University and company labs study walking, balance and handling with machines that share rooms made for people. They need a full-size bipedal humanoid that walks on level floors, works at ordinary benches and picks up everyday objects with two hands. It must set a foot down flat at any heading, and bring a hand to an object from any side with the elbow free to move out of the way. It must see the bench in front of it and obstacles all round.

Students work beside it. Mechanisms and cables are covered, and a stop on the robot cuts motor power while the computer goes on recording. When motor power goes, the robot should not collapse. Use is indoors, dry, at 10 to 35 °C.

The maker is a small robot workshop with its own milling and turning. It makes no moulds or dies for this product, and a few people assemble it with hand tools.

| Target or limit | Value |
|---|---|
| Yearly volume | 100 |
| Height, standing | 1,250 to 1,550 mm |
| Mass, ready to walk | at most 45 kg |
| Payload in each palm, arm straight out | 3 kg |
| Load hung on the curled fingers of one hand | 1.5 kg |
| Shoulder axis to fingertip | at least 550 mm |
| Walking speed | 1 m/s |
| Supply on board | 48 V, at least 1 h of mixed standing and walking |
| Commands to every joint | at least 500 a second |
| Lab's computer, carried inside | 110 x 110 x 72 mm, 0.9 kg, 19 V, 60 W |
| Lab's gantry | two shackles with 12 mm pins |

## Design

**What the joints have to do**

A foot that lands flat at any heading needs six axes in each leg. A hand that reaches an object from any side with the elbow still free needs seven in each arm. With one at the waist and three in the neck that makes 30 joints, plus the hands.

I set the height at 1,400 mm, with the hip at 720, the knee at 365 and the ankle at 55. I budget 40 kg. The pieces should add up to about 37, an estimate until one is weighed.

The arm held straight out with 3 kg sets the upper body. The palm is 531 mm from the shoulder, so the load asks 3 × 9.81 × 0.531 = 15.6 N m, and the arm's own weight about 10 more: 26 N m. The elbow sees about 11 and the wrist 3.2.

Standing on one leg sets the hip roll. About 30 kg hangs 139 mm inboard of the axis, which is 41 N m, and 3 kg in each hand brings it to 48. At the full 40 kg it would be about 44 and 51.

**One joint, five sizes**

A planetary gear of 10:1 would be back-drivable and tough, but 44 N m at the knee would then take a motor of over 4 N m. A frameless motor of 68 x 16 mm gives 0.75. So I use strain-wave gears of 81:1 and 101:1, each with its crossed-roller bearing round the cup, and a hollow shaft for the cables.

| Module | Where | Rated / peak, N m |
|---|---|---|
| 80 | hip pitch, knee | 44 / 96 |
| 70H | hip roll | 50 / 100 |
| 70 | waist, hip yaw, shoulder pitch and roll | 31 / 70 |
| 60 | arm yaw, elbow, ankles | 14 / 36 |
| 40 | neck, forearm, wrist | 3.3 / 4.8 |

Shoulder and hip share a barrel 75 mm across. The 70 fits it but falls short of 41 N m, and the 80 is too wide. So the hip roll gets a longer 70 with a size 20 gear, 77 mm long against 60, and its disc stands 58 mm in front of the hip's middle.

Waist, shoulders, hips and knees have spring-applied brakes, 13 in all. A friction brake strong enough doesn't fit behind the motor, so dogs drop into a star disc. The disc slips on its hub at 0.6 N m, which spares the gear: the joint holds 0.6 × 81 = 49 N m, or 61 at 101:1.

**Keeping the weight high in the leg**

A module on the knee axis would be simplest. I put it across the thigh, 216 mm below the hip instead of 355. On the knee it would have (355/216)² = 2.7 times the inertia about the hip. It drives the knee by crank and rocker with arms of 24.5 mm. One link would keep only 30% of its lever at the ends of the 145° range and carry 6 kN at rated torque. Two links a quarter turn apart never lose their lever together, and each carries at most 44/0.0245 = 1.8 kN, or 3.9 at the peak. The pins are one piece with their arms, in tempered 42CrMo4. At the root they see about 130 MPa at the peak.

At the ankle, two 60 modules in series would give 14 N m on each axis. I lay them across the calf, each with a 47 mm crank and a ball-ended rod to the heel, 52 mm behind the axis and 22 to the side. Working together they pitch the foot with 2 × 14 × 52/47, just over 30 N m; against each other they roll it with 13. Each figure holds while the other axis carries no load. On one foot, 13 N m balances 40 kg over 33 mm to the side, or 29 with both payloads, and the sole reaches 31 there, so its edge then takes peak torque. The peak pitch torque of 79 N m covers the whole 150 mm to the toe (59 N m).

The hip link takes the full pitch torque where its strap meets the yaw ring. There 44 N m over 50 × 12²/6 is 37 MPa. Beside the cable slot higher up, 44 N m over 40 × 11.5²/6 is 50 MPa, and 109 at the peak, against a yield near 500 for 7075. Fatigue at the slot, with the body's weight 39 mm off the strap, is still to be worked out.

**Wrist and hand**

A second module in line would lengthen the wrist. The pitch module therefore lies across the forearm and works through a toothed belt, 30 to 40 teeth. With 3 kg in the palm the pitch axis sees 3.1 N m, and the belt pulls 3.1/0.0191 = 160 N, a lot for a width of 6 mm; unless its maker allows that, it must be wider.

Each finger has one linear actuator of 70 N on a 6.5 mm lever, 0.45 N m. Two steel links carry the bend on to the next joints. A motor in every joint would not fit a finger 16 mm wide. The thumb has an actuator and a worm servo that swings it. All six drives lock themselves, so a held load needs no current.

**How the pieces are made**

For 100 robots the limb frames are milled from 7075, and the module housings and shafts turned. Pelvis and chest are boxes: 4 mm laser-cut 6061 plates at front and back, screwed into the edges of 9.5 mm hip and shoulder plates, with dowels where the limbs pull. Inside corners take the cutter's radius.

Without moulds, the covers are sintered PA12, painted, with walls mostly of 2 to 2.5 mm. That lets me build in screw posts and undercuts. Seams are mostly 0.5 mm between fixed covers, and 1 to 1.5 mm where a joint turns. Soles and fingertip pads are cut from rubber sheet.

I buy gears, motors, bearings, brakes, hand actuators, camera, lidars with their network switch, and battery pack.

**Power and cables**

The pack holds 470 Wh, slides in from the back onto a dock, and charges in place. One daisy chain of 48 V and CAN runs through the hollow shafts of each limb. At the knee it enters the end of the axle, so bending only twists it. Each limb and the neck has its own bus, with eight nodes at most. The stop button on the back opens the motor bus through two contacts and leaves the computer on. The depth camera sits in the brow, with one lidar dome under the front of it and one under the back. The neck's shafts are too full for another cable, so both lidars share one lead, through a small network switch in the brow.

**Assembly and service**

Modules are built and closed first. The pelvis closes round the hip modules, then each leg goes on from the hip outward. The chest is built on the waist output, the arms from the shoulder outward, then the head. Cables are threaded as each joint closes. Each arm gets its shells once it is complete. A leg gets those of knee and shin before its ankle rods, and the rest after them. The pelvis is covered before the chest is built on it, and the chest panels go on last. Bus plugs can be pulled with the module shut. The battery comes out after four door screws and two of its own.

**Check against the brief**

The changes named below are not in the model yet, such as covers for the open slots at the back of the legs and brakes in the 60 modules.

- Height: met, 1,400 mm.
- Mass: 40 kg budgeted; to be weighed.
- 3 kg in the palm: met on rated torque at the shoulder, with 26 of 31 N m, and at the elbow, with 11 of 14. At the wrist, 3.2 of 3.3 leaves almost no margin and rests on an estimated weight of the hand, so wrist and belt are to be tested, as is the small output bearing of the forearm's roll, which the load tilts with over 7 N m.
- 1.5 kg on curled fingers: met on rated force, if the hand maker confirms actuators this short. At the end of the first bones it asks 14.7 × 0.034 = 0.5 N m, shared by four fingers of 0.45. Open fingertips push with only 3 to 4 N each.
- Reach: met, 645 mm.
- 1 m/s: to be tested. With steps of 0.5 m in 0.5 s, the knee's 260°/s allows a bend of about 41°, which lifts the foot about 40 mm.
- One hour: to be tested. Computer, sensors, fans and brakes take about 96 W, which leaves 374 W for the motors and their boards.
- Command rate: planned at 1,000 a second; to be tested.
- Foot flat at any heading, hand from any side: the axes are there; the travel in crowded poses is to be tested.
- 10 to 35 °C: to be tested. Two fans cool the chest, but the joints lose their heat only through frame and covers.
- Computer: met; it stands on a shelf in the chest, in an opening of 118 x 76 mm, and gets 19 V at 5 A.
- Gantry: the pins fit, with two eyes of 13 mm at the back of the shoulders. Whether their 5.5 mm plate holds a caught fall has to be calculated before release.
- Covers: missed in places. The ankle rods and the rear knee links work in open slots at the back of the legs, where fingers can be caught. The ankle yokes, the rods' heel ends and a loop of cable at each wrist are bare. Before release, covers must close all these; how much travel that costs at knee, ankle and wrist has to be worked out.
- Stop: two contacts cut the motor bus and the computer stays on; to be tested.
- Sight: the camera looks ahead, and 30° down with the neck, to the bench. Each lidar scans 360°, but the cheeks of the face hide a sector from the front one on each side, which the back one covers. They stand 40 mm before and behind the head's middle, and the cheeks' corners lie 15 mm further in and 66 mm out. So the two fields meet 40 × 66/15 = 176 mm to each side, still above the robot's own shoulders: met down to their height. But a line from a dome over the shoulder, 176 mm out and 149 down, meets the floor only 1,312 × 176/149 = 1,550 mm out. Low obstacles nearer than that are missed, and need a sensor lower on each side. That one lead of 100 Mbit/s carries the data of both is to be tested.
- No collapse without power: missed. Hips and knees lock, but the ankles have no brake, so a free-standing robot tips. It has to be started and stopped on the gantry. The 60 modules need a brake too before the first delivery, for the ankles and so that a loaded elbow doesn't drop. It must slip below their peak of 36 N m, where the present brake would hold 61, and room for it must be found. In mid-step the robot can still fall, so near people it walks only on the gantry's line. The labs have yet to be asked about that.

Other weak spots stay open:

- On one leg with both payloads, a robot of 40 kg asks about 51 N m of the hip roll, just over its rating of 50. It must come out near 37 kg, or get a stronger gear.
- The gear cups are only 0.41 to 0.58 diameters long, which the gear maker has to confirm.
- Six M4 screws of class 12.9 hold the knee crank by friction: 113 N m against a peak of 96. Screws with 2 mm of grip lose preload, so it needs dowels too.
- Ankle pitch torque falls to an estimated 24 N m with the toe fully raised, and little roll is left at the ends of pitch. The stride has to be planned round both.
- The cable's turn from the hip pitch bore into the barrel is tight, so that stretch is a wearing part. Its life must be found on a flexing rig.

design.py (build123d, millimetres) builds the pieces and their assembly, and ends with product, the parts list, where each made piece names the folder of its shop programs. Part 1 of 5:

FILE: design.py
"""X is the robot's left, y its back, z up."""

import functools
import math
from bisect import bisect
from itertools import accumulate
from types import SimpleNamespace

from build123d import *


# ---------------------------------------------------------------- skeleton
HEIGHT = 1400
HIP_X, HIP_Z, HIP_CANT = 111, 720, 15
THIGH_SEAM = 157  # below the hip
KNEE_Z = 365
KNEE_Y = 12  # the knee lies behind the leg's line, so that it folds flat
ANKLE_Z = 55
ROLL_Z = 22  # ankle roll axis
WAIST_Z = 846  # output face of the waist module
SHOULDER_X, SHOULDER_Z, ARM_OUT = 152, 1135, 9
ARM_SEAM, UPPER_ARM = 108, 246  # below the shoulder
FOREARM_SEAM, FOREARM = 88, 195  # below the elbow
NECK_YAW_Z, NECK_ROLL_Z, NECK_PITCH_Z = 1131, 1161, 1204
BARREL_D = 75  # shoulder and hip barrels, with their discs
WALL, SEAM, GAP = 2, 0.5, 1.5  # shells: wall, fixed seam, moving gap
PRINT_PLAY = 0.25  # round what sits in a printed piece

# ---------------------------------------------------------------- skin
# Limb rows: (down the limb, inner edge, outer edge, back, front, fullness
SHOULDER_ROWS = [(-36, -35, 35, -56, 34, (2.6, 5), 0), (5, -35, 35, -56, 34, (2.6, 5), 0), (32, -31, 34, -56, 35, (2.5, 4), 0), (50, -31.5, 36, -55, 38, (2.4, 3.4), 0),
                 (80, -40, 38, -53, 42, (2.3, 2.8), 0), (ARM_SEAM - SEAM, -42, 40, -52, 44, (2.3, 2.6), 0)]
UPPER_ARM_ROWS = [(ARM_SEAM + SEAM, -42, 40, -52, 44, (2.3, 2.6), 0), (122, -42, 39, -50, 43, (2.3, 2.5), 0), (146, -40, 37, -43, 39, 2.4, 0), (180, -32, 30, -27, 27, 2.7, 0),
                  (200, -26, 24, -18, 18, 3.2, 0)]
ARM_COLLAR_ROWS = [(200.5, -26, 24, -18, 18, 3.2, 0), (206, -28, 26, -16, 16, 3.2, 0), (212, -30, 28, -15, 15, 3.2, 0)]
ELBOW_ROWS = [(-27, -45, 48, -27, 27, 7, 0), (2, -45, 48, -27, 27, 7, 0), (16, -45, 48, -24, 24, 7, 0), (34, -44, 45, -15, 15, 6, 0), (44, -40, 41, -19.5, 19.5, 4.5, 0),
              (53, -36, 38, -24, 24, 3.4, 0), (68, -34, 36, -30, 30, 2.7, 0), (FOREARM_SEAM - SEAM, -34, 36, -33, 33, 2.3, 0)]
FOREARM_ROWS = [(FOREARM_SEAM + SEAM, -34, 36, -33, 33, 2.3, 0), (103, -32.5, 40, -33, 33, 2.8, 0), (128, -27, 43.5, -31, 31, 3.3, 0), (154, -18.5, 45, -28, 28, 3.7, 0),
                (176, -10, 45.5, -28, 28, 3.5, 0), (192, -4, 45.5, -28, 28, 3.2, 0), (227, -2, 45.5, -28, 28, 3.2, 0)]
HIP_ROWS = [(-36, -35, 36, -57, 46, (2.5, 5), 0), (5, -35, 37, -57, 46, (2.5, 5), 0), (35, -34, 39, -58, 46, (2.4, 4.5), 0), (60, -36, 44, -60, 48, (2.3, 3.8), 0),
            (100, -45, 49, -61, 52, (2.3, 3.1), 0), (138, -52, 51, -60, 55, (2.4, 2.9), 0), (THIGH_SEAM - SEAM, -52, 51, -59, 55, (2.5, 2.9), 0)]
THIGH_ROWS = [(THIGH_SEAM + SEAM, -51, 51, -59, 55, (2.5, 2.9), 0), (180, -49, 49, -55, 55, (2.7, 3.3), 0), (216, -44, 44, -46.5, 54, (3, 4), 0), (242, -42, 42, -40, 51, (3.2, 4), 0),
              (280, -41, 41, -25.5, 45, (3.4, 4), 0), (312, -41, 41, -18, 41, (3.5, 4), 0), (334, -41, 41, -17.5, 38, (3.5, 4), 0)]
# Shin rows: down from the knee.
SHIN_SPLIT = 12  # the covers meet this far in front of the ankle
SHIN_ROWS = [(31, -41, 41, -23, 41, (2.6, 4), SHIN_SPLIT), (50, -43, 43, -33.5, 50, (2.7, 4), SHIN_SPLIT), (70, -44, 44, -41.5, 54, (2.8, 4), SHIN_SPLIT), (105, -40, 40, -45.5, 56, (3, 4), SHIN_SPLIT),
             (133, -35.5, 35.5, -43, 56, (3.2, 4), SHIN_SPLIT), (160, -32, 32, -35, 49, (3.2, 3.8), SHIN_SPLIT), (190, -27, 27, -23, 37, (2.6, 3), SHIN_SPLIT), (225, -26, 26, -17, 30, (2.4, 3), SHIN_SPLIT),
             (262, -26, 26, -16, 28, (2.4, 3), SHIN_SPLIT), (274, -24, 24, -15, 27, (2.4, 3), SHIN_SPLIT)]
ANKLE_COLLAR_ROWS = [(270, -23.5, 23.5, -14, 23, (2.6, 3), SHIN_SPLIT), (282, -22.5, 22.5, -14, 19.5, (2.6, 3), SHIN_SPLIT)]
# Foot rows: forward from the ankle; the last three figures are height, fullness and the rim.
FOOT_TOP = 10
FOOT_ROWS = [(29, -35, 35, 0, 60, 2.2, FOOT_TOP), (45, -36, 36, 0, 58, 2.2, FOOT_TOP), (75, -39, 39, 0, 42, 2.1, FOOT_TOP), (105, -40, 40, 0, 30, 2.1, FOOT_TOP),
             (122, -39, 39, 0, 26, 2.2, FOOT_TOP), (149, -39, 39, 0, 24, 2.2, FOOT_TOP)]
# Pelvis rows: height, half width, back, front, fullness, and how much wider the corners are than the flanks, which the thighs lie in.
PELVIS_ROWS = [(661, 45, 68, 42, (3.4, 4.4), 21), (665, 51, 76, 52, (3.8, 4.8), 23), (672, 55.5, 82, 61, (4.4, 5), 23.5), (684, 60, 85, 69, (5, 5), 21), (700, 65, 83, 74, (5, 5), 15),
               (720, 71.5, 78, 77, (4.6, 4.8), 7), (745, 78.5, 72, 75, (4.2, 4.6), 2), (772, 87, 67, 69, (4, 4.5), 0)]
PELVIS_TOP_ROWS = [(772, 87, 67, 69, (4, 4.5), 0), (788, 81, 63, 64, (4, 4.5), 0), (800, 73, 58, 58, (4, 4.5), 0), (807, 64, 53, 53, (4, 4.5), 0)]
# Chest rows: height, half width, half width of the front, front, back.
CHEST_ROWS = [(830, 90, 54, 72, 66), (890, 96, 55, 78, 70), (950, 103, 55, 83, 74), (1010, 109, 56, 87, 77), (1070, 113, 58, 90, 78), (1130, 113.5, 60, 91, 78), (1190, 113.5, 60, 91, 78)]
# Chest seen from the side: place across, bottom, top, how far the sloping faces fall back.
CHEST_SIDES = [(0, 839, 1180, 0), (30, 839, 1180, 0), (60, 841, 1179, 1), (90, 858, 1174, 8), (120, 890, 1166, 24)]
CHEST_CREASE, CHEST_SLOPE = (90, 1052), 20  # where the sloping face starts, and its lean
CHEST_SEAM = [(0, 1002), (40, 1002), (72, 983), (125, 981)]
# Head.
BAND_Z, BAND_H, HEAD_W, HEAD_D = 1330, 31, 138, 148
FACE_OUTER = [(69, BAND_Z), (66, 1305), (60.5, 1279), (52.5, 1254), (43, 1236), (26, 1227), (0, 1226)]
FACE_INNER = [(49, BAND_Z), (45.5, 1305), (41, 1281), (35.5, 1263), (28.5, 1252), (17, 1246), (0, 1244)]
FACE_DEPTH, FACE_CAMBER = (50, 30), (3, 8.5)  # at the band, whose curve the cheeks take up, and at the chin, which is round below so that it nods into the neck
NECK_RIM = 1221
NECK_ROWS = [(1172, -35.5, 35.5, -36, 36, 2.2, 0), (1184, -35.5, 35.5, -36.5, 36.5, 2.3, 0), (NECK_RIM, -32, 32, -35, 35, 2.7, 0)]

LEFT, RIGHT, FRONT, BACK = 1, -1, 1, -1
X, Y, Z = Vector(1, 0, 0), Vector(0, 1, 0), Vector(0, 0, 1)
FLIP = Rot(180, 0, 0)
LIMB = Plane((0, 0, 0), x_dir=(0, 0, -1), z_dir=(0, -1, 0))  # rows run down, front is up
UPRIGHT = Plane((0, 0, 0), x_dir=(0, 0, 1), z_dir=(0, -1, 0))  # rows run up
FORWARD = Plane((0, 0, 0), x_dir=(0, -1, 0), z_dir=(0, 0, 1))  # rows run forward
CUT, KEEP = Mode.SUBTRACT, Mode.INTERSECT
FAR = 400


def sin(degrees):
    return math.sin(math.radians(degrees))


def cos(degrees):
    return math.cos(math.radians(degrees))


def polar(r, degrees):
    return r * cos(degrees), r * sin(degrees)


# ---------------------------------------------------------------- lofted bodies
def section(x, y0, y1, z0, z1, n, mid, slope, side):
    """The outline across X at x: y0 to y1 wide at height mid, z0 to z1 high. n: 2 an ellipse, 3 full, 6 nearly square; (above, below) if they differ. Both halves lean in from mid by slope, the draft."""
    y, half, edges = (y0 + y1) / 2, (y1 - y0) / 2, []
    for high, power in zip((z1 - mid, z0 - mid), n if isinstance(n, tuple) else (n, n)):
        if abs(high) < 1e-6:
            edges.append(Edge.make_line((x, y1, mid), (x, y0, mid)))
            continue
        lean = min(slope * abs(high), 0.6 * half)
        turns = [k * math.pi / 400 for k in range(401)]
        rise = [abs(math.sin(t)) ** (2 / power) if 0 < k < 400 else 0 for k, t in enumerate(turns)]
        fine = [Vector(x, y + (half - lean * r) * math.copysign(abs(math.cos(t)) ** (2 / power), math.cos(t)), mid + high * r) for t, r in zip(turns, rise)]
        run = [0, *accumulate((b - a).length for a, b in zip(fine, fine[1:]))]
        spots = [(bisect(run, s := run[-1] * k / 12) - 1, s) for k in range(1, 12)]
        points = [fine[0], *(fine[i] + (fine[i + 1] - fine[i]) * ((s - run[i]) / (run[i + 1] - run[i])) for i, s in spots), fine[-1]]
        ways = [Vector(0, -lean, way * high).normalized() * (run[-1] / 12) for way in (1, -1)]
        edges.append(Edge.make_spline(points, ways, parameters=list(range(13)), scale=False))
    return Wire([edges[side < 0], Edge.make_line((x, y0, mid), (x, y1, mid))] if side else edges)


def rounded(s, depth, how):
    """Rows that close the end s over depth: a "dome", a barrel about "y" or "z" (which narrows at its tip, for draft), a "wheel" about y with round edges, or "flat" with an edge of that radius."""
    x, y0, y1, z0, z1, n, mid = s
    y, out = (y0 + y1) / 2, []
    for f in (0.12, 0.2, 0.3, 0.4, 0.5, 0.6, 0.7, 0.8, 0.87, 0.93, 0.97, 0.99, 1):
        fy, fz = {"dome": (f, f), "y": (1, f), "wheel": (1 - 0.35 * (1 - f) ** 2, f), "z": (f, 1 - (1 - f) ** 4 * 1.3), "flat": (1, 1)}[how]
        edge = abs(depth) * (1 - f) * (how == "flat")
        out.append((x + depth * (1 - math.sqrt(1 - f * f)), y + (y0 - y) * fy + edge, y + (y1 - y) * fy - edge, mid + (z0 - mid) * fz + edge, mid + (z1 - mid) * fz - edge, n, mid))
    return out


def even(rows):
    """Rows at even steps, on curves that pass through the given ones and never overshoot them: a loft through uneven sections bulges."""
    flat = [(*r[:5], *(r[5] if isinstance(r[5], tuple) else (r[5], r[5])), r[6]) for r in rows]
    steps = [math.hypot(b[0] - a[0], max(abs(v - u) for u, v in zip(a[1:5], b[1:5]))) for a, b in zip(flat, flat[1:])]
    rates = [[(v - u) / h for u, v in zip(a, b)] for a, b, h in zip(flat, flat[1:], steps)]
    slopes = [rates[0], *([2 * p * q / (p + q) if p * q > 0 else 0 for p, q in zip(a, b)] for a, b in zip(rates, rates[1:])), rates[-1]]
    out, count = [], min(max(round(sum(steps) / 15), 20), 40)
    for i in range(count):
        s, k = i * sum(steps) / (count - 1), 0
        while k < len(steps) - 1 and s > steps[k]:
            s, k = s - steps[k], k + 1
        t, h = s / steps[k], steps[k]
        r = [(1 + 2 * t) * (1 - t) ** 2 * a + t * (1 - t) ** 2 * h * p + t * t * (3 - 2 * t) * b + t * t * (t - 1) * h * q for a, b, p, q in zip(flat[k], flat[k + 1], slopes[k], slopes[k + 1])]
        out.append((*r[:5], (r[5], r[6]), r[7]))
    return out


def laid(rows, wall, start, end, past):
    rows = [(*r[:5], r[5] if len(r) > 5 else 2.5, r[6] if len(r) > 6 else (r[3] + r[4]) / 2) for r in rows]
    if wall:
        slope = lambda k, i: (rows[min(k + 1, len(rows) - 1)][i] - rows[max(k - 1, 0)][i]) / (rows[min(k + 1, len(rows) - 1)][0] - rows[max(k - 1, 0)][0])
        rows = [(r[0], *(r[i] + wall * math.hypot(1, slope(k, i)) * (1 if i % 2 else -1) for i in range(1, 5)), *r[5:]) for k, r in enumerate(rows)]
    for way, how in ((1, start), (-1, end)):
        first, rest = (rows[0], rows[1:]) if way > 0 else (rows[-1], rows[-2::-1])
        first = (first[0] + way * (wall if how else -past * bool(wall)), *first[1:])
        rows = ((rounded(first, way * max(how[0] - wall, 1), how[1]) if how else [first]) + rest)[::way]
    return even(rows)


def body(rows, wall=0.0, start=None, end=None, side=0, past=1.0, draft=1.5, at=Plane.XY):
    """A smooth solid along X through rows (x, y0, y1, z0, z1, n, mid); n and mid may be left off; mid = z0 (a flat bottom) is for solid bodies with square or dome ends only.
    start, end: (depth, "dome", "y", "wheel", "z" or "flat") closes that end inside the first or last x, round or with an edge radius, and the next row lies further in than depth; None cuts it square and leaves it open.
    With wall: the room inside, which runs past an open end. side: 1 or -1 gives only what lies above or below mid; a room then reaches 1 past it, so that a half shell is the one less the other. at: where X, Y and Z lie."""
    rows = [(*r[:6], r[6] - side * bool(wall)) for r in laid(rows, wall, start, end, past)]
    near = [(rows[max(k - 1, 0)], rows[min(k + 1, len(rows) - 1)]) for k in range(len(rows))]
    steep = [min(math.hypot(1, max(abs(b[1] - a[1]), abs(b[2] - a[2])) / (b[0] - a[0])), 4) for a, b in near]
    return Solid.make_loft([at * section(*r, math.tan(math.radians(draft)) * s, side) for r, s in zip(rows, steep)])


# ---------------------------------------------------------------- features
def plane(axis, at=0):
    """The sketch plane across an axis: X draws (y, z), Y draws (x, z), Z draws (x, y)."""
    return {"X": Plane.YZ.offset(at), "Y": Plane.XZ.offset(-at), "Z": Plane.XY.offset(at)}[axis]


def outline(points):
    """A flat face through corners (u, v) or, rounded, (u, v, radius)."""
    with BuildSketch() as sketch:
        with BuildLine():
            Polyline(*[p[:2] for p in points], close=True)
        make_face()
        for p in points:
            if len(p) > 2 and p[2]:
                fillet(sketch.vertices().sort_by_distance((*p[:2], 0))[0], p[2])
    return sketch.sketch


def both_sides(half):
    """The corners of a symmetric outline, from those on its plus side."""
    return [*half, *[(-p[0], *p[1:]) for p in half[::-1] if p[0]]]


def circle(d, at=(0, 0)):
    return Pos(*at) * Face(Wire.make_circle(d / 2))


def oblong(u0, u1, v0, v1, r=0):
    return outline([(u0, v0, r), (u1, v0, r), (u1, v1, r), (u0, v1, r)])


def strap(a, da, b, db):
    """Two round ends at a and b, joined by their tangents."""
    way = math.degrees(math.atan2(b[1] - a[1], b[0] - a[0]))
    off = math.degrees(math.acos((da - db) / 2 / math.dist(a, b)))
    at = lambda centre, d, angle: Vector(*centre) + Vector(*polar(d / 2, angle))
    with BuildSketch() as sketch:
        with BuildLine():
            ThreePointArc(at(a, da, way + off), at(a, da, way + 180), at(a, da, way - off))
            Line(at(a, da, way - off), at(b, db, way - off))
            ThreePointArc(at(b, db, way - off), at(b, db, way), at(b, db, way + off))
            Line(at(b, db, way + off), at(a, da, way + off))
        make_face()
    return sketch.sketch


def keyhole(d, *corners):
    """A circle about the origin, joined by tangents to corners that follow each other anticlockwise."""
    turn = lambda p, sign: math.degrees(math.atan2(p[1], p[0]) + sign * math.acos(d / 2 / math.hypot(*p)))
    start, end = turn(corners[-1], 1), turn(corners[0], -1)
    with BuildSketch() as sketch:
        with BuildLine():
            ThreePointArc(*(polar(d / 2, start + (end - start) % 360 * k / 2) for k in range(3)))
            Polyline(polar(d / 2, end), *corners, polar(d / 2, start))
        make_face()
    return sketch.sketch


def blended(sketch, radius):
    """The same outline with its inside corners rounded, as a cutter leaves them."""
    face = sketch.face()
    hollow_corners = []
    for corner in face.outer_wire().vertices():
        near = [face.is_inside(Vector(corner) + Vector(*polar(0.05, 7 + 20 * k))) for k in range(18)]
        hollow_corners += [corner] * (sum(near) > 9)
    return face.fillet_2d(radius, hollow_corners) if hollow_corners else face


def prism(face, axis, start, end):
    """A face drawn across an axis, drawn out from start to end along it."""
    way = {"X": Vector(1, 0, 0), "Y": Vector(0, 1, 0), "Z": Vector(0, 0, 1)}[axis]
    return Compound([Solid.extrude(plane(axis, start) * f, way * (end - start)) for f in face.faces()])


def pad(face, axis, start, end, mode=Mode.ADD):
    add(prism(face, axis, start, end), mode=mode)


def pocket(face, axis, start, end):
    pad(face, axis, start, end, CUT)


def block(x0, x1, y0, y1, z0, z1):
    return Solid.make_box(abs(x1 - x0), abs(y1 - y0), abs(z1 - z0), Plane((min(x0, x1), min(y0, y1), min(z0, z1))))


def turned(profile, edge=0):
    """A body of revolution about z through corners (diameter, z); edge chamfers its square outside corners as lead-ins."""
    given, corners = [Vector(d / 2, 0, z) for d, z in profile], []
    threes = list(zip(given[-1:] + given, given, given[1:] + given))
    sense = sum(a.cross(b).Y for a, b, _ in threes)
    for a, b, c in threes:
        square = abs((a - b).dot(c - b)) < 1e-6 and (b - a).cross(c - b).Y * sense > 0 and b.X > 0
        roomy = min((a - b).length, (c - b).length) > 3 * edge > 0
        corners += [b + (q - b).normalized() * edge for q in (a, c)] if square and roomy else [b]
    return Solid.revolve(Face(Wire.make_polygon(corners)), 360, Axis.Z)


def spun(corners):
    """A body of revolution about x through corners (x, radius), which may be rounded."""
    return Solid.revolve(outline(corners).face(), 360, Axis.X)


def ring(outer, inner, z0, z1, edge=0):
    return turned([(inner, z0), (outer, z0), (outer, z1), (inner, z1)], edge)


def lead_in(d, at):
    """The chamfer at the mouth of a bore; the z of its place looks out of the bore."""
    return turned([(0, -0.4), (d, -0.4), (d + 0.8, 0), (0, 0)]).moved(at)


def facing(point, way, across=None):
    """A place at a point, with its z along a way."""
    return Plane(point, x_dir=across, z_dir=way).location


def handed(shape, side):
    """The shape for the left (1), or its mirror image for the right (-1)."""
    return shape if side > 0 else shape.mirror(Plane.YZ)


def handed_place(at, side):
    """A place on the left, or its counterpart on the right."""
    given = Plane(at)
    origin, along, across = (Vector(side * v.X, v.Y, v.Z) for v in (given.origin, given.z_dir, given.x_dir))
    return facing(origin, along, across)


# ---------------------------------------------------------------- screws and their holes
PITCH = {1.6: 0.35, 2: 0.4, 2.5: 0.45, 3: 0.5, 4: 0.7, 5: 0.8, 6: 1}
CLEAR = {1.6: 1.8, 2: 2.4, 2.5: 2.9, 3: 3.4, 4: 4.5, 5: 5.5, 6: 6.6}
CAP_HEAD = {1.6: 3, 2: 3.8, 2.5: 4.5, 3: 5.5, 4: 7, 5: 8.5, 6: 10}
COUNTERBORE = {1.6: 3.5, 2: 4.4, 2.5: 5.2, 3: 6.2, 4: 7.8, 5: 9.5, 6: 11}
TAPPING_HEAD = {2.2: (4.2, 1.8), 2.9: (5.5, 2.4)}
PILOT = {2.2: 1.7, 2.9: 2.3}  # for thread-forming screws in PA12
LENGTHS = [4, 5, 6, 8, 10, 12, 14, 16, 18, 20, 25, 30, 35, 40, 45, 50]
CAP, SUNK, GRUB, TAPPING = "ISO4762", "ISO10642", "ISO4026", "TAPPING"


class Screws:
    """Screws of one size. Each place is the seat of a head, with z out of the work; grip is what the shank passes before its thread."""

    def __init__(self, kind, d, length, grip, places):
        self.kind, self.d, self.length, self.grip, self.places = kind, d, length, grip, list(places)
        self.size = f"{d}x{length}" if kind == TAPPING else f"M{d}x{length}"
        self.name = {CAP: "Cap screw", SUNK: "Countersunk screw", GRUB: "Set screw", TAPPING: "Tapping screw"}[kind] + " " + self.size

    def spread(self, profile):
        tool = turned(profile)
        return [tool.moved(at) for at in self.places]

    def clearance(self, sunk=0):
        """Through holes; sunk is the depth of a counterbore above the seat."""
        d, deep = CLEAR.get(self.d, self.d + 0.4), -self.grip
        wide = 2.24 * self.d if self.kind == SUNK else COUNTERBORE.get(self.d) or TAPPING_HEAD[self.d][0] + 1
        mouth = [(d, (d - wide) / 2), (wide, 0)] if self.kind == SUNK else [(d, 0), (wide, 0)] if sunk else [(d, 0)]
        return self.spread([(0, deep), (d, deep), *mouth, *([(wide, sunk)] if sunk else []), (0, sunk)])

    def tapped(self, through=0):
        """Blind tapped holes with their run-out, or holes tapped through so much metal."""
        top = -self.grip
        if self.kind == TAPPING:
            d, end = PILOT[self.d], -self.length - 1
            return self.spread([(0, end), (d, end), (d, top), (0, top)])
        if through:
            return self.spread([(0, top - through), (self.d, top - through), (self.d, top), (0, top)])
        pitch = PITCH[self.d]
        end, core = -self.length - 2 * pitch, self.d - pitch
        return self.spread([(0, end - 2 * pitch), (core, end - 2 * pitch), (core, end), (self.d, end), (self.d, top), (0, top)])

    def posts(self, d, start, end):
        """Round bosses along the screws, from start to end below the seat."""
        return self.spread([(0, -end), (d, -end), (d, -start), (0, -start)])

    def moved(self, at):
        return Screws(self.kind, self.d, self.length, self.grip, [at * p for p in self.places])

    def handed(self, side):
        return Screws(self.kind, self.d, self.length, self.grip, [handed_place(p, side) for p in self.places])


class Dowels:
    """Pins that locate two faces. Each place is on the joint, with z out of the piece that they are pressed into, so deep."""

    def __init__(self, d, length, deep, places):
        self.d, self.length, self.deep, self.places = d, length, deep, list(places)

    def seats(self):
        return [ring(self.d, 0, -self.deep - 1, 0).moved(at) for at in self.places]

    def holes(self, through):
        return [ring(self.d, 0, 0, through).moved(at) for at in self.places]

    def handed(self, side):
        return Dowels(self.d, self.length, self.deep, [handed_place(p, side) for p in self.places])


def row(points, way):
    return [facing(p, way) for p in points]


def bolt_circle(d, count, z, start=None):
    start = 180 / count if start is None else start
    return [Pos(*polar(d / 2, start + k * 360 / count), z) for k in range(count)]


def cut(*tools):
    add([t for group in tools for t in (group if isinstance(group, list) else [group])], mode=CUT)


@functools.cache
def make_screw(kind, d, length):
    tip = [(0, -length), (0.76 * d, -length), (d, -length + 0.12 * d)]
    with BuildPart() as screw:
        if kind == TAPPING:
            head, high = TAPPING_HEAD[d]
            add(turned([(0, -length), (0.2 * d, -length), (d, -length + 0.8 * d), (d, 0), (head, 0), (head, 0.55 * high), (0.65 * head, high), (0, high)]))
            cut(block(-0.45 * d, 0.45 * d, -0.3, 0.3, high / 2, high), block(-0.3, 0.3, -0.45 * d, 0.45 * d, high / 2, high))
        elif kind == GRUB:
            add(turned([*tip, (d, 0), (0, 0)]))
            pocket(outline([polar(0.29 * d, 60 * k) for k in range(6)]), "Z", -0.78 * d, 0)
        else:
            head = [(d, -0.62 * d), (2.24 * d, 0)] if kind == SUNK else [(d, 0), (CAP_HEAD[d], 0), (CAP_HEAD[d], 0.9 * d), (CAP_HEAD[d] - 0.18 * d, d)]
            top, key, deep = (0, 0.36 * d, 0.44 * d) if kind == SUNK else (d, 0.45 * d, 0.55 * d)
            add(turned([*tip, *head, (0, top)]))
            pocket(outline([polar(key, 60 * k) for k in range(6)]), "Z", top - deep, top)
    return screw.part


# ---------------------------------------------------------------- outer bodies; with a wall, the room inside them
def limb(rows, wall=0, side=0, **ends):
    return body(rows, wall, side=side, draft=0, at=LIMB, **ends)


def chest_plan(z, half, flat, front, back, wall):
    corners = [(flat, -front, 45), (half, -48, 28), (half, 42, 28), (flat + 8, back, 35)]
    face = outline(both_sides(corners))
    return Pos(0, 0, z) * (face.wire().offset_2d(-wall) if wall else face.wire())


def chest_side(x, bottom, top, back, wall):
    lean = math.tan(math.radians(CHEST_SLOPE))
    front = lambda z: -CHEST_CREASE[0] + back + (z - CHEST_CREASE[1]) * lean + wall / cos(CHEST_SLOPE)
    top, bottom, low = top - wall, bottom + wall * (1 + abs(x) / 400), 960
    corners = [(front(low), bottom), (-front(low), bottom), (-front(low), low), (-front(top), top, 22 - wall), (front(top), top, 22 - wall), (front(low), low)]
    return Plane.YZ.offset(x) * outline(corners).wire()


@functools.cache
def chest_body(wall=0):
    plan = Solid.make_loft([chest_plan(*row, wall) for row in CHEST_ROWS])
    sides = Solid.make_loft([chest_side(*row, wall) for row in both_sides(CHEST_SIDES[::-1])])
    return (plan & sides).solid()


def on_hip(side):
    """The hip's own frame: x along the canted pitch axis, outward; the roll axis is y."""
    return Pos(side * HIP_X, 0, HIP_Z) * Rot(0, HIP_CANT if side > 0 else 180 - HIP_CANT, 0)


PELVIS_FLANK, PELVIS_DISH = -41, (69, 16)  # from the hip's middle to the floor of the dish that the barrel turns in; its radius, and that of its edge
PELVIS_CORNERS = {FRONT: (24, 60, 0.7), BACK: (32, 74, 1)}  # between these depths the flanks fill out, by that share


def pelvis_section(row, side, past):
    """The front or the back half of a row, which reaches so far past the split."""
    *sizes, wider = row
    (start, end, share), points = PELVIS_CORNERS[side], []
    edge = section(*sizes, -side * past, 0, side).edges().sort_by(SortBy.LENGTH)[-1]
    for p in (UPRIGHT.from_local_coords(edge @ (k / 24)) for k in range(25)):
        t = min(max((abs(p.Y) - start) / (end - start), 0), 1)
        points.append(Vector(p.X * (1 + share * wider / sizes[2] * t * t * (3 - 2 * t)), p.Y, p.Z))
    return Wire([Edge.make_spline(points, [Y * -side, Y * side], parameters=list(range(25))), Edge.make_line(points[-1], points[0])])


def pelvis_body(side, wall=0):
    """Below and above the crease."""
    rows = lambda given: laid([(z, -w, w, -back, *rest) for z, w, back, *rest in given], wall, None, None, 0)
    lower, upper = (Solid.make_loft([pelvis_section(r, side, bool(wall)) for r in rows(given)]) for given in (PELVIS_ROWS, PELVIS_TOP_ROWS))
    floor, (radius, edge) = PELVIS_FLANK - wall, PELVIS_DISH
    dish = spun([(floor, 0), (floor, radius + wall, edge + wall), (0, radius + wall), (0, 0)])
    ends = [block(-FAR, FAR, -FAR, FAR, z - wall, z + wall) for z in (PELVIS_ROWS[0][0], PELVIS_TOP_ROWS[-1][0])] if wall else []
    return [part.cut(*(dish.moved(on_hip(s)) for s in (LEFT, RIGHT)), *ends) for part in (lower, upper)]


def band_plan(wall=0):
    return Plane.YZ.to_local_coords(Face(section(0, -HEAD_W / 2 + wall, HEAD_W / 2 - wall, -HEAD_D / 2 + wall, HEAD_D / 2 - wall, 2.3, 0, 0, 0)))


def crown_body(wall=0):
    low, rise = BAND_Z + BAND_H, HEIGHT - BAND_Z - BAND_H
    radius = (rise**2 + (HEAD_W / 2) ** 2) / (2 * rise)
    last = math.degrees(math.acos(1 - rise / radius))
    wires = []
    for k in range(12):
        angle = last + (2.5 - last) * k / 11
        w, z = (radius - wall) * sin(angle), HEIGHT - radius + (radius - wall) * cos(angle)
        wires.append(UPRIGHT * section(z, -w, w, -w * HEAD_D / HEAD_W, w * HEAD_D / HEAD_W, 2.3, 0, 0, 0))
    return Solid.make_loft(wires)


def face_bar():
    """The open face: a faceted bar that runs down one cheek and up the other, flush with the band at both ends."""
    middles = [((a[0] + b[0]) / 2, (a[1] + b[1]) / 2) for a, b in zip(both_sides(FACE_OUTER), both_sides(FACE_INNER))]
    run = [0, *accumulate(map(math.dist, middles, middles[1:]))]
    outer, inner = (Edge.make_spline([Vector(x, 0, z) for x, z in both_sides(edge)], parameters=run) for edge in (FACE_OUTER, FACE_INNER))
    wires = []
    for k in range(41):
        a, b = (Vector(edge.geom_adaptor().Value(run[-1] * k / 40)) for edge in (outer, inner))
        depth, camber = (top + (chin - top) * sin(180 * k / 40) ** 1.5 if 0 < k < 40 else top for top, chin in (FACE_DEPTH, FACE_CAMBER))
        w, h = (a - b).length / 2, depth / 2
        corners = [(w, 0.2 * h, 8), (w - camber, h, 2), (5 - w, h, 2), (-w, h - 7, 3)]
        corners += [(u, -v, r) for u, v, r in corners[::-1]]
        wires.append(Plane((a + b) / 2, x_dir=a - b, z_dir=(a - b).cross(Y)) * outline(corners).wire())
    return Solid.make_loft(wires)


def hollow(outer, room, posts=()):
    """A shell: its outer body less the room inside, in which its screw posts stand."""
    add(outer)
    cut(room.cut(*posts) if posts else room)


def from_side(side, points):
    """Screw seats (x, depth, z) that are reached from the front or from the back."""
    return row([(x, -side * depth, z) for x, depth, z in points], Y * -side)


def ties(points, split=0):
    """Screws from the back half of a shell into the front half."""
    return Screws(TAPPING, 2.9, 9.5, 2.5, from_side(BACK, [(x, 2.5 - split, -s) for x, s in points]))


def fixings(side, own, tied=None):
    """The posts and the holes of a half shell: for its screws into the frame, and for those that tie it to the other half."""
    posts = [p for screws in own for p in screws.posts(screws.d + 6, -40, screws.grip)]
    holes = [h for screws in own for h in screws.clearance(60)]
    if tied:
        posts += tied.posts(8.5, -70, 5) if side == BACK else tied.posts(7, 0, 70)
        holes += tied.clearance(70) if side == BACK else tied.tapped()
    return posts, holes


def screw_slot(screws, long, upright=False):
    """The oval recesses round the screw heads of a front shell."""
    wide = COUNTERBORE[screws.d] + 0.4
    half = (long - wide) / 2
    for p in screws.places:
        x, y, z = p.position
        a, b = ((x, z - half), (x, z + half)) if upright else ((x - half, z), (x + half, z))
        yield prism(strap(a, wide, b, wide), "Y", y - 60, y - 1.5), prism(strap(a, wide + 3, b, wide + 3), "Y", y - 60, y)


def half_shell(outer, room, side, own, tied=None, slot=None, openings=()):
    posts, holes = fixings(side, own, tied)
    for recess, wall in screw_slot(own[0], *slot) if slot and side == FRONT else ():
        posts.append(wall)
        holes.append(recess)
    with BuildPart() as shell:
        hollow(outer, room, posts)
        cut(holes, list(openings))
    return shell.part


def mirrored(shape, hand):
    """The piece as drawn for the left, or its mirror image for the right."""
    with BuildPart() as piece:
        add(handed(shape, hand))
    return piece.part


# ---------------------------------------------------------------- joint modules
# z = 0 is the face that a module is bolted by; its output looks toward +z.
LEAD_IN = 0.3
FIT = 0.02  # off a spigot; half of it on a shaft under a ball bearing (k5)
BOND = 0.04  # play of a seat that is bonded with retaining compound
PILOT_H, GEAR_PILOT_H, SHIELD_PILOT_H, LINER_H = 1.5, 1.2, 1.2, 1.4
GEAR_MOUTH = GEAR_PILOT_H + 0.3  # from the housing's face to the open end of the flexspline
CUP_TOP = 1  # the flexspline reaches through the crossed-roller bearing, to the underside of the output plate
FLANGE_SUNK = 1.5  # the cable tube's flange lies so deep in that plate
SPRING_H = 0.6  # the wave spring behind the rear bearing, as fitted
SEAL_H = 0.8  # a 1 mm O-ring, as squeezed
SOCKET_H, SOCKET_MOUTH, KEY_PLAY = 5.2, (1.2, 4.8), 0.05  # a plug passes over the board's O-ring
# The motor's angle is read by light from under the board, so the ring over the board is the only magnet that the output's sensor sees: 34 to 119 mT in its plane.
CODE_GAP, CODE_T, MAGNET_GAP, MAGNET_H = 1.8, 0.6, 0.2, 2
PLUG_OUT = 1  # a plug stands so far out of its socket
# leads: the motor's three pads on the board; lead: its wire and the hole for it in the end shield; key: radius and size of the pin that clocks the board.
LARGE = dict(tube=12, bore=10, shaft=17, shaft_bore=13, seat=16, flat=7.4, bush=12, shoulder=19.5, collar=22, bearing=("6803", 17, 26, 5, 19.9), pilot=16, pin=3, flange=22,
             board_d=48, board_hole=18, board_t=1.2, crown=50.5, code_disc=32, magnet=20.5, socket=(16.5, 12, 8), family="48",
             leads=[(1, 21), (-21, 1), (-1, -21)], lead=(1.8, 3.1), key=(21.2, 2), spring=(1.6, 100))
SMALL = dict(tube=7, bore=5.4, shaft=10, shaft_bore=7.6, seat=9.4, flat=4.4, bush=6.6, shoulder=11.4, collar=13, bearing=("6700", 10, 15, 4, 11.6), pilot=10, pin=2, flange=13,
             board_d=31, board_hole=10.6, board_t=1, crown=31.5, code_disc=22, magnet=12.5, socket=(9.6, 6, 3.6), family="31",
             leads=[(-12.25, 4), (-12.25, -4), (-2, -12.75)], lead=(1, 2.2), key=(13, 2), spring=(1.3, 20))
BRAKE_LEADS = [(12.6, -16.6), (14.6, -15)]  # the pads of the brake's coil


def mount_screws(m, thicker=0):
    """The screws that hold a module to its wall, or to one that is so much thicker."""
    circle_d, count, size, length = m.fixed
    return Screws(SUNK, size, length + thicker, m.plate + thicker, bolt_circle(circle_d, count, m.plate + thicker))


def module(d, family, stretched=None, **sizes):
    """stretched: the shorter module whose end shield and cover it shares."""
    m = SimpleNamespace(d=d, tag=f"{d}H" if stretched else d, **family, **sizes)
    m.longer = m.rear - (stretched or m).rear
    m.plate = m.boss - 0.5  # the wall that it is bolted to
    m.motor_end = m.gear + m.stator[2] + 4.2
    m.floor = m.motor_end + 1.3
    m.board_back = m.board_at + m.board_t
    m.rear_bearing = m.floor - 0.8 - SPRING_H
    m.key_length = 2 * math.ceil((m.board_at - m.floor) / 2 + 1)
    m.neck = m.spigot - 2  # of the bearing's inner ring, where it passes the spigot
    m.tube_end = m.board_back + MAGNET_GAP + MAGNET_H
    m.front_bearing = m.gear + 2 - m.bearing[3]
    m.fixed_pin, m.output_pin = Pos(m.fixed[0] / 2, 0, 0), Pos(m.output[0] / 2, 0, 0)
    size, length, lid = m.tie
    m.ties = Screws(CAP, size, length, lid + m.floor - m.gear, bolt_circle((d + m.stator[0]) / 2, 3, -m.floor - lid, 60))
    m.ties.places = [p * Rot(180, 0, 0) for p in m.ties.places]
    m.mounts = mount_screws(m)
    return m


# fixed: bolt circle, count, size, length; output: bolt circle, count, size; stator: outside, bore, length; tie: size, length, cover flange.
# cam: from the mounting face to the wave generator; face: across the output; seal: bore of the O-ring in the circular spline's face.
# The reducers are cup units, 27, 25, 21 and 17 long with their output bearing, which stands round the cup: the cups are 0.41 to 0.57 diameters long.
M80 = module(80, LARGE, boss=6, rear=56, roller=9, cam=11.5, gear=21, race=58, spigot=57, cup=50.5, face=52, seal=56, fixed=(70, 8, 4, 12), output=(40, 8, 4), stator=(68, 42, 16), tie=(3, 30, 2.5),
             board_at=50.5, brake=0.9, gear_size=20, ratio=81, rated=44, peak=96, speed=260, motor=(0.75, 2), amps=18, grams=(210, 70))
M70 = module(70, LARGE, boss=6, rear=54, roller=8, cam=10.5, gear=19, race=51, spigot=50, cup=43, face=42, seal=49, fixed=(61, 6, 3, 12), output=(30, 6, 4), stator=(58, 36, 16), tie=(3, 30, 2.5),
             board_at=48.5, brake=0.9, gear_size=17, ratio=101, rated=31, peak=70, speed=180, motor=(0.45, 1.3), amps=10, grams=(155, 48))
M60 = module(60, LARGE, boss=5, rear=46, roller=7, cam=9.5, gear=16, race=43, spigot=42, cup=35.5, face=36, seal=42, fixed=(52, 6, 3, 10), output=(28, 6, 3), stator=(50, 32, 14), tie=(2.5, 25, 1.5),
             board_at=40.5, brake=0, gear_size=14, ratio=101, rated=14, peak=36, speed=240, motor=(0.25, 0.8), amps=8, grams=(95, 27))
M40 = module(40, SMALL, boss=4, rear=38, roller=5.5, cam=8, gear=13, race=27, spigot=27.5, cup=22, face=24, seal=29, fixed=(33.5, 4, 2, 8), output=(18, 4, 2), stator=(31, 19, 10), tie=(2, 25, 6.7),
             board_at=32, brake=0, gear_size=8, ratio=101, rated=3.3, peak=4.8, speed=360, motor=(0.05, 0.14), amps=2, grams=(27, 7))
# Hip roll: standing on one leg asks 41 N m, and 48 with both payloads. The barrel leaves no room across, so this one is longer: a size 20 gear with a full-length cup, 36 long, and a longer motor.
M70H = module(70, LARGE, M70, boss=6, rear=71, roller=9, cam=20.5, gear=30, race=56, spigot=56.5, cup=50.5, face=50, seal=54, fixed=(65, 10, 3, 12), output=(40, 8, 4), stator=(58, 36, 22), tie=(3, 35, 2.5),
              board_at=65.5, brake=0.9, gear_size=20, ratio=101, rated=50, peak=100, speed=180, motor=(0.7, 1.8), amps=16, grams=(215, 72))
# The brake is that of collaborative robots: a spring drops the armature's dogs between the spokes of a star disc, which sits on its hub by a slip ring. The dogs bear 0.9 N m and the ring slips at 0.6,
# so a rotor at top speed (3.5 J) stops in one turn and 32 ms, and the gear sees no more than 49 N m at 81:1 and 61 at 101:1, which is also what it holds.
BRAKE_D, BRAKE_H, BRAKE_COIL, BRAKE_SPOKES, BRAKE_SLIP = 34, 5.2, (21.4, 4.1), 6, 0.6  # coil: bore and height; coil, armature and dogs are drawn as one
SLIP_RING = (18.8, 17.6, 1, 4.4)  # outside, bore, and its two ends along the hub


def module_seat(m, at, deep=0, chamfer=True, thicker=0):
    """In a link: the pilot bore, the clocking hole and the countersinks that take a module, and room for its case to that depth."""
    room, wall = [ring(m.d + 0.6, 0, -deep, 0).moved(at)] if deep else [], m.boss + thicker
    return [*room, *[lead_in(m.spigot, at * FLIP)] * chamfer, ring(m.spigot, 0, 0, wall).moved(at), ring(m.pin + 0.1, 0, 0, wall).moved(at * m.fixed_pin), *mount_screws(m, thicker).moved(at).clearance()]


def output_screws(m, grip, kind=CAP, unused=()):
    """The screws that hold a link of that thickness to a module's output; unused: the holes that get none."""
    length = max(n for n in LENGTHS if n <= grip + m.boss - CUP_TOP)
    return Screws(kind, m.output[2], length, grip, [p for k, p in enumerate(bolt_circle(*m.output[:2], m.boss + grip)) if k not in unused])


def output_seat(m, at, grip, kind=CAP, sunk=0, unused=()):
    """In a link: the pilot and cable bore, the clocking hole and the screw holes for a module's output."""
    top = m.boss + grip + sunk
    return [ring(m.pilot, 0, m.boss, top).moved(at), lead_in(m.pilot, at * Pos(0, 0, m.boss) * FLIP), ring(m.pin + 0.1, 0, m.boss, top).moved(at * m.output_pin), *output_screws(m, grip, kind, unused).moved(at).clearance(sunk)]


def make_housing(m):
    outer = m.stator[0]
    _, _, race, _, inner_ring = m.bearing
    front, nose, lip = -m.gear, -m.front_bearing + 1, (race + inner_ring) / 2
    with BuildPart() as housing:
        add(turned([(lip, nose), (race + 3, nose), (race + 3, front + GEAR_PILOT_H), (m.cup + 1 - FIT, front + GEAR_PILOT_H), (m.cup + 1 - FIT, front), (m.d - 0.1, front),
                    (m.d - 0.1, -m.motor_end), (outer, -m.motor_end), (outer, front - 2.5), (outer - 3, front - 2.5), (outer - 3, front - 2), (race, front - 2), (race, nose - 1), (lip, nose - 1)], LEAD_IN))
        cut(m.ties.clearance())
    return housing.part


def make_end_shield(m):
    _, _, race, width, inner_ring = m.bearing
    face, nose, lip, rim = -m.motor_end, -m.rear_bearing + width, (race + inner_ring) / 2, m.board_d - 2.5
    seat = -m.rear_bearing - SPRING_H  # the rear bearing floats in its bore, against the wave spring
    recess = [(rim, -m.floor - 1), (BRAKE_D + 0.05, -m.floor - 1), (BRAKE_D + 0.05, -m.floor)] if m.brake else [(rim, -m.floor)]
    with BuildPart() as shield:
        add(turned([(race, nose), (race + 2.5, nose), (race + 2.5, face + SHIELD_PILOT_H), (m.stator[0] - FIT, face + SHIELD_PILOT_H), (m.stator[0] - FIT, face), (m.d - 0.1, face),
                    (m.d - 0.1, -m.floor), (m.board_d, -m.floor), (m.board_d, -m.board_at), (rim, -m.board_at), *recess, (lip, -m.floor), (lip, seat), (race, seat)], LEAD_IN))
        cut(m.ties.clearance(), ring(m.key[1], 0, -m.board_at, 0).moved(Pos(m.key[0], 0)))
        cut([ring(m.lead[1], 0, -m.board_at, 0).moved(Pos(x, -y)) for x, y in m.leads])  # the motor's three leads pass to the board
    return shield.part


def make_module_cover(m):
    """Its shoulder presses the board onto the end shield through an O-ring, which takes up the laminate's tolerance."""
    shoulder = -m.board_back - SEAL_H
    lid, rim, (radius, _, wide) = m.floor + m.tie[2], m.board_d - 2.5, m.socket
    slot = -max(m.board_back, lid)  # the plugs go in and out through it
    with BuildPart() as cover:
        add(turned([(m.board_d + 0.2, -m.floor), (m.d - 0.1, -m.floor), (m.d - 0.1, -lid), (m.crown, -lid), (m.crown, -m.rear + 0.5), (m.crown - 1, -m.rear), (m.board_hole - 2, -m.rear),
                    (m.board_hole - 2, -m.rear + 1), (rim, -m.rear + 1), (rim, shoulder), (m.board_d + 0.2, shoulder)], LEAD_IN))
        cut(m.ties.clearance(), block(radius - wide / 2 - 0.2, radius + wide / 2 + 0.2, -m.d, m.d, -m.rear, slot))
    return cover.part


def make_rotor_shaft(m):
    width = m.bearing[3]
    nose, tail = -m.cam, -m.board_at + 0.5
    a, b, seat = -m.front_bearing, -m.rear_bearing, m.seat - BOND
    with BuildPart() as shaft:
        add(turned([(m.shaft_bore, nose), (m.seat - 0.5, nose), (seat, nose - 0.5), (seat, a + 0.5), (m.shaft + FIT / 2, a + 0.5), (m.shaft + FIT / 2, a - width), (m.shoulder, a - width),
                    (m.shoulder, a - width - 0.5), (m.collar, a - width - 0.5), (m.collar, a - width - 1.5), (m.shoulder, a - width - 1.5), (m.shoulder, b + width), (m.shaft + FIT / 2, b + width),
                    (m.shaft + FIT / 2, b - 1), (seat, b - 1), (seat, tail + 0.5), (m.seat - 0.5, tail), (m.shaft_bore, tail)], LEAD_IN))
        for z0, z1 in [(a + 0.5, nose)] + [(tail, b - 1)] * bool(m.brake):  # flats for the wave generator and the brake's hub
            cut(block(m.flat - BOND, FAR, -FAR, FAR, z0, z1))
    return shaft.part


def make_output_flange(m):
    """The cable tube, with the link's pilot at one end and the seat of the output's magnet at the other."""
    top, spigot, seat, face = m.boss + PILOT_H, m.pilot - FIT, m.boss - FLANGE_SUNK, m.boss - 0.1
    with BuildPart() as flange:
        add(turned([(m.bore + 0.6, top), (spigot - 0.8, top), (spigot, top - 0.4), (spigot, face), (m.flange, face), (m.flange, seat), (m.pilot - BOND, seat), (m.pilot - BOND, CUP_TOP),
                    (m.tube, CUP_TOP - 1), (m.tube, -m.tube_end), (m.bore + 0.6, -m.tube_end), (m.bore, 0.3 - m.tube_end), (m.bore, top - 0.3)]))
    return flange.part


def make_driver_board(m):
    with BuildPart() as board:
        add(ring(m.board_d, m.board_hole, 0, m.board_t))
        cut(ring(m.key[1] + KEY_PLAY, 0, 0, m.board_t).moved(Pos(m.key[0], 0)))
    return board.part


def thread(d, place, length):
    return {"male": False, "d": d, "pitch": PITCH[d], "from": list(place.position), "to": list((place * Pos(0, 0, -length)).position)}


def roller_groove(m, gap):
    return [(m.race + gap, -0.25 * m.roller), (m.race + gap + 0.4 * m.roller, -0.5 * m.roller), (m.race + gap, -0.75 * m.roller)]


def make_roller_outer(m):
    with BuildPart() as race:
        add(turned([(m.neck + 0.2, PILOT_H), (m.neck + 0.2, -0.8), (m.race + 0.06, -0.8), *roller_groove(m, 0.06), (m.race + 0.06, -m.roller), (m.d, -m.roller), (m.d, 0), (m.spigot - FIT, 0),
                    (m.spigot - FIT, PILOT_H)], LEAD_IN))
        add(ring(m.pin, 0, 0, 3).moved(m.fixed_pin))
        cut(m.mounts.tapped(m.roller))
    return race.part


def make_roller_inner(m):
    """A pot round the flexspline; its floor is the output plate."""
    seat, foot = m.boss - FLANGE_SUNK, 0.2 - m.roller
    with BuildPart() as race:
        add(turned([(m.pilot, seat), (m.flange + 0.2, seat), (m.flange + 0.2, m.boss), (m.face, m.boss), (m.neck, seat), (m.neck, -1), (m.race, -1), *roller_groove(m, 0), (m.race, foot),
                    (m.cup + 1, foot), (m.cup + 1, CUP_TOP), (m.pilot, CUP_TOP)], LEAD_IN))
        add(ring(m.pin, 0, m.boss, m.boss + 2.5).moved(m.output_pin))
        cut([ring(m.output[2], 0, 0, m.boss).moved(p) for p in bolt_circle(*m.output[:2], 0)])
    return race.part


def tie_threads(m):
    return [p * Pos(0, 0, -m.ties.grip) for p in m.ties.places]


def make_circular_spline(m):
    back, teeth, pilot = -m.gear, -m.cam - 0.5, m.cup + 1
    with BuildPart() as spline:
        add(turned([(m.cup + 3, -m.roller), (m.d, -m.roller), (m.d, back), (pilot, back), (pilot, back + GEAR_MOUTH - 0.1), (m.cup + 0.2, back + GEAR_MOUTH - 0.1), (m.cup + 0.2, teeth), (m.cup + 3, teeth)], LEAD_IN))
        cut(ring(m.seal + 2.6, m.seal, back, back + SEAL_H))
        cut([ring(m.ties.d, 0, -m.ties.length + m.ties.grip - 1, 0).moved(p) for p in tie_threads(m)])
    return spline.part

def make_flexspline(m):
    top, mouth, boss = CUP_TOP - 0.6, -m.gear + GEAR_MOUTH, m.pilot + 5
    with BuildPart() as cup:
        add(turned([(m.pilot, CUP_TOP), (boss, CUP_TOP), (boss, top), (m.cup, top), (m.cup, mouth), (m.cup - 1.2, mouth), (m.cup - 1.2, top - 0.8), (boss, top - 0.8), (boss, top - 2), (m.pilot, top - 2)], LEAD_IN))
    return cup.part


def bore_flat(m):
    """What turns a round bore into one that fits the flat of the rotor shaft."""
    return circle(m.seat + 1) & oblong(m.flat, FAR, -FAR, FAR)


def make_wave_generator(m):
    top, mouth, hub, boss = -m.cam, -m.gear + GEAR_MOUTH, -m.front_bearing + 0.5, m.bearing[2] + 4
    with BuildPart() as cam:
        add(turned([(m.seat, top), (m.cup - 1.3, top), (m.cup - 1.3, mouth), (boss, mouth), (boss, hub + 1), (m.shoulder, hub + 1), (m.shoulder, hub), (m.seat, hub)], LEAD_IN))
        pad(bore_flat(m), "Z", hub, top)
    return cam.part


def make_stator(m):
    outer, bore, length = m.stator
    top, end = -m.gear - 2.5, -m.gear - 2.5 - length
    with BuildPart() as stator:
        add(turned([(bore + 2, top), (outer - 0.05, top), (outer - 0.05, end + 2.5), (outer - 3, end + 2.5), (outer - 4, end), (bore + 2, end), (bore, end + 2.5), (bore, top - 1)], LEAD_IN))
    return stator.part


def make_rotor(m):
    with BuildPart() as rotor:
        add(ring(m.stator[1] - 0.8, m.shoulder + BOND, -m.rear_bearing + m.bearing[3] + 0.6, -m.gear - 3.5, LEAD_IN))
    return rotor.part


def make_ring(outer, inner, high):
    with BuildPart() as part:
        add(ring(outer, inner, 0, high, LEAD_IN))
    return part.part


def make_bearing_ring(bearing, outer):
    _, bore, outside, width, middle = bearing
    return make_ring(outside, middle + 0.1, width) if outer else make_ring(middle, bore, width)


def make_brake():
    bore, high = BRAKE_COIL
    with BuildPart() as brake:
        add(turned([(bore, 0), (BRAKE_D, 0), (BRAKE_D, -BRAKE_H), (BRAKE_D - 3, -BRAKE_H), (BRAKE_D - 3, -high), (bore, -high)], LEAD_IN))
    return brake.part


def make_brake_hub():
    """The slip ring lies in its groove."""
    outside, bore, start, end = SLIP_RING
    land = outside - 0.06
    with BuildPart() as hub:
        add(turned([(M80.seat, -0.2), (land, -0.2), (land, -start), (bore, -start), (bore, -end), (land, -end), (land, -BRAKE_H), (M80.seat, -BRAKE_H)]))
        pad(bore_flat(M80), "Z", -BRAKE_H, -0.2)
    return hub.part


def make_slip_ring():
    # Drawn without its waves, at their fitted height and pressed into hub and disc
    outside, bore, start, end = SLIP_RING
    with BuildPart() as band:
        add(ring(outside + 2 * FIT, bore - 2 * FIT, -end, -start))
    return band.part


def make_brake_disc():
    face, tip = -BRAKE_COIL[1] - 0.1, BRAKE_D - 3.6
    with BuildPart() as disc:
        add(ring(BRAKE_COIL[0] - 0.6, SLIP_RING[0], -BRAKE_H, -0.4, LEAD_IN))
        with PolarLocations(0, BRAKE_SPOKES):
            pad((circle(tip) - circle(SLIP_RING[0] + 1)) & oblong(0, tip, -2, 2), "Z", -BRAKE_H, face)
    return disc.part


def socket_mouth(m, start, end, play=0):
    """A mouth of the twin socket, from start to end outside its face."""
    _, long, wide = m.socket
    return block(-wide / 2 + 0.6 + play, wide / 2 - 0.6 - play, long / 2 + start, long / 2 + end, SOCKET_MOUTH[0] + play, SOCKET_MOUTH[1] - play)


def make_socket(m):
    _, long, wide = m.socket
    with BuildPart() as socket:
        add(block(-wide / 2, wide / 2, -long / 2, long / 2, 0, SOCKET_H))
        cut([socket_mouth(m, 0.5 - long / 2, 0).moved(Rot(0, 0, turn)) for turn in (0, 180)])
    return socket.part


def make_terminator(m):
    with BuildPart() as plug:
        add(socket_mouth(m, 0.5 - m.socket[1] / 2, PLUG_OUT))
    return plug.part


def make_cable_bush(m):
    hole, head = m.board_hole - 2, m.board_hole - 0.4
    with BuildPart() as bush:
        add(turned([(m.bush + 1, 0), (hole, 0), (hole, 1), (head, 1), (head, 1.6), (m.bush + 1, 1.6), (m.bush, 1.1), (m.bush, 0.5)]))
    return bush.part


def make_bore_liner(m):
    with BuildPart() as liner:
        add(turned([(m.pilot - 2, 0), (m.pilot - BOND, 0), (m.pilot - BOND, LINER_H), (m.pilot - 1, LINER_H), (m.pilot - 2, LINER_H - 0.5)]))
    return liner.part


def make_o_ring(bore):
    with BuildPart() as seal:
        Torus(bore / 2 + 0.5, 0.5)
    return seal.part


def make_wave_spring(m):
    # Drawn flat, at its fitted height
    _, _, race, _, inner_ring = m.bearing
    with BuildPart() as spring:
        add(ring(race - 0.2, inner_ring + 1, 0, SPRING_H))
    return spring.part


def make_code_disc(m):
    """Its track looks at the board; its hub ends flush with the rotor shaft."""
    with BuildPart() as disc:
        add(turned([(m.seat, 0.5), (m.seat + 2, 0.5), (m.seat + 2, CODE_GAP), (m.code_disc, CODE_GAP), (m.code_disc, CODE_GAP + CODE_T), (m.seat, CODE_GAP + CODE_T)]))
    return disc.part


def make_output_magnet(m):
    return make_ring(m.magnet, m.tube + BOND, MAGNET_H)


# ---------------------------------------------------------------- pelvis
FRAME_Y, FRAME_T = 42, 4  # the front and back plates of pelvis and chest: inner face, thickness
HIP_HUB, SHOULDER_HUB, HUB_D = 43, 54, 54  # from the roll axis to the pitch output; hub across
EDGE_T = 9.5  # plates that take screws in their edges
HIP_PITCH_AT = facing((-HIP_HUB - M80.boss, 0, 0), X, Y)
HIP_PLATE_X = -HIP_HUB - 0.5 - EDGE_T / 2
DECK_Z, DECK_T, DECK_X = 784, 8, 50
COLUMN_D, COLUMN_FLANGE, COLUMN_FLANGE_T = 74, 91, 4
COLUMN_Z = DECK_Z + DECK_T
WAIST_AT = facing((0, 0, WAIST_Z - M70.boss), Z, Y)
STOP_W, STOP_FRONT, STOP_GROOVES = 23, 46, (815, 829)
STOP_TONGUE = (6, 32.5, WAIST_Z - 5)  # takes the blow into a notch of the column: half width, tip, underside
IMU_Z = 722


def frame_screws(points):
    """Through the front and the back plate into the edges of what lies between them."""
    return {side: Screws(SUNK, 4, 10, FRAME_T, from_side(side, [(x, FRAME_Y + FRAME_T, z) for x, z in points])) for side in (FRONT, BACK)}


def frame_dowels(points):
    """In those edges, for the front and the back plate: they locate the piece and carry its shear."""
    return Dowels(5, 8, 4, [p for side in (FRONT, BACK) for p in from_side(side, [(x, FRAME_Y, z) for x, z in points])])


def on_flank(x, z):
    at = (on_hip(LEFT) * Pos(x, 0, z)).position
    return at.X, at.Z


HIP_DOWEL_Z, HIP_SCREW_Z, HIP_EDGE = 21, 29.5, 35.5  # each way along a hip plate's edge
HIP_PLATE_SCREWS = frame_screws([(HIP_PLATE_X, z) for z in (-HIP_SCREW_Z, HIP_SCREW_Z)])
HIP_PLATE_DOWELS = frame_dowels([(HIP_PLATE_X, z) for z in (-HIP_DOWEL_Z, HIP_DOWEL_Z)])
FLANK_DOWELS = frame_dowels(both_sides([on_flank(HIP_PLATE_X, z) for z in (-HIP_DOWEL_Z, HIP_DOWEL_Z)]))
DECK_SCREWS = frame_screws([(x, DECK_Z + DECK_T / 2) for x in (-42, -18, 18, 42)])
FLANK_SCREWS = frame_screws(both_sides([on_flank(HIP_PLATE_X, z) for z in (-HIP_SCREW_Z, HIP_SCREW_Z)]))
COLUMN_SCREWS = Screws(CAP, 4, 12, COLUMN_FLANGE_T, bolt_circle(82.5, 4, COLUMN_Z + COLUMN_FLANGE_T))
STOP_SCREWS = Screws(SUNK, 3, 12, COLUMN_FLANGE_T, row([(x, -41, COLUMN_Z) for x in (-7, 7)], -Z))
PELVIS_COVER_SCREWS = {side: Screws(CAP, 2.5, 16, 12, from_side(side, [(x, FRAME_Y + FRAME_T + 12, 761) for x in (-17, 17)])) for side in (FRONT, BACK)}
IMU_SCREWS = Screws(CAP, 2.5, 6, 2, from_side(FRONT, [(x, FRAME_Y + FRAME_T + 2, IMU_Z) for x in (-16, 16)]))


def make_hip_plate():
    with BuildPart() as plate:
        pad(outline([(u * a, v * b, 4) for u, v, turn in ((1, 1, 1), (-1, 1, -1), (-1, -1, 1), (1, -1, -1)) for a, b in ((FRAME_Y, HIP_EDGE), (28, 42))[::turn]]), "X", HIP_PLATE_X - EDGE_T / 2, HIP_PLATE_X + EDGE_T / 2)
        cut(module_seat(M80, HIP_PITCH_AT, EDGE_T), HIP_PLATE_DOWELS.seats(), *(s.tapped() for s in HIP_PLATE_SCREWS.values()))
    return plate.part


def make_pelvis_plate():
    edge = HIP_PLATE_X + EDGE_T / 2
    with BuildPart() as plate, Locations((0, 0, -HIP_Z)):
        pad(outline(both_sides([(*on_flank(edge, -HIP_EDGE), 4), (*on_flank(edge, HIP_EDGE), 4), (DECK_X + 2, COLUMN_Z, 3)])), "Y", -FRAME_Y - FRAME_T, -FRAME_Y)
        for x in (-1, 1):
            pocket(outline([(x * 27, 712, 4), (x * 47, 712, 4), (x * 61, 764, 4), (x * 46, 778, 4), (x * 27, 778, 4)]), "Y", -FAR, 0)
        pocket(oblong(-18, 18, 732, 752, 5), "Y", -FAR, 0)
        cut(DECK_SCREWS[FRONT].clearance(), FLANK_SCREWS[FRONT].clearance(), FLANK_DOWELS.holes(FRAME_T), PELVIS_COVER_SCREWS[FRONT].tapped(FRAME_T), IMU_SCREWS.tapped(FRAME_T))
    return plate.part


def make_pelvis_deck():
    with BuildPart() as deck, Locations((0, 0, -DECK_Z)):
        pad(oblong(-DECK_X, DECK_X, -FRAME_Y, FRAME_Y, 2), "Z", DECK_Z, COLUMN_Z)
        pocket(circle(69), "Z", DECK_Z, COLUMN_Z)
        cut(COLUMN_SCREWS.tapped(DECK_T), *(s.tapped() for s in DECK_SCREWS.values()))
    return deck.part


def make_waist_column():
    top, seat, foot = WAIST_Z - 0.5, WAIST_Z - M70.boss, COLUMN_Z + COLUMN_FLANGE_T
    with BuildPart() as column, Locations((0, 0, -COLUMN_Z)):
        add(turned([(M70.spigot, top), (COLUMN_D, top), (COLUMN_D, foot), (COLUMN_FLANGE, foot), (COLUMN_FLANGE, COLUMN_Z), (M70.d + 0.4, COLUMN_Z), (M70.d + 0.4, seat), (M70.spigot, seat)], LEAD_IN))
        cut(module_seat(M70, WAIST_AT, chamfer=False)[1:], COLUMN_SCREWS.clearance(), STOP_SCREWS.clearance())
        half, tip, low = STOP_TONGUE
        pocket(oblong(-half - 0.1, half + 0.1, -STOP_FRONT, 2.2 - tip, 2.1), "Z", low - 0.1, top)
    return column.part


def make_waist_stop():
    (half, tip, low), back = STOP_TONGUE, -COLUMN_D / 2 - 0.3
    with BuildPart() as stop, Locations((0, 0, -COLUMN_Z)):
        pad(oblong(-STOP_W / 2, STOP_W / 2, -STOP_FRONT, back), "Z", COLUMN_Z + COLUMN_FLANGE_T, WAIST_Z - 1)
        pad(oblong(-half, half, back, -tip), "Z", low, WAIST_Z - 1)
        cut([block(-STOP_W, STOP_W, -STOP_FRONT, -STOP_FRONT + 0.8, z - 0.8, z + 0.8) for z in STOP_GROOVES], STOP_SCREWS.tapped())
    return stop.part
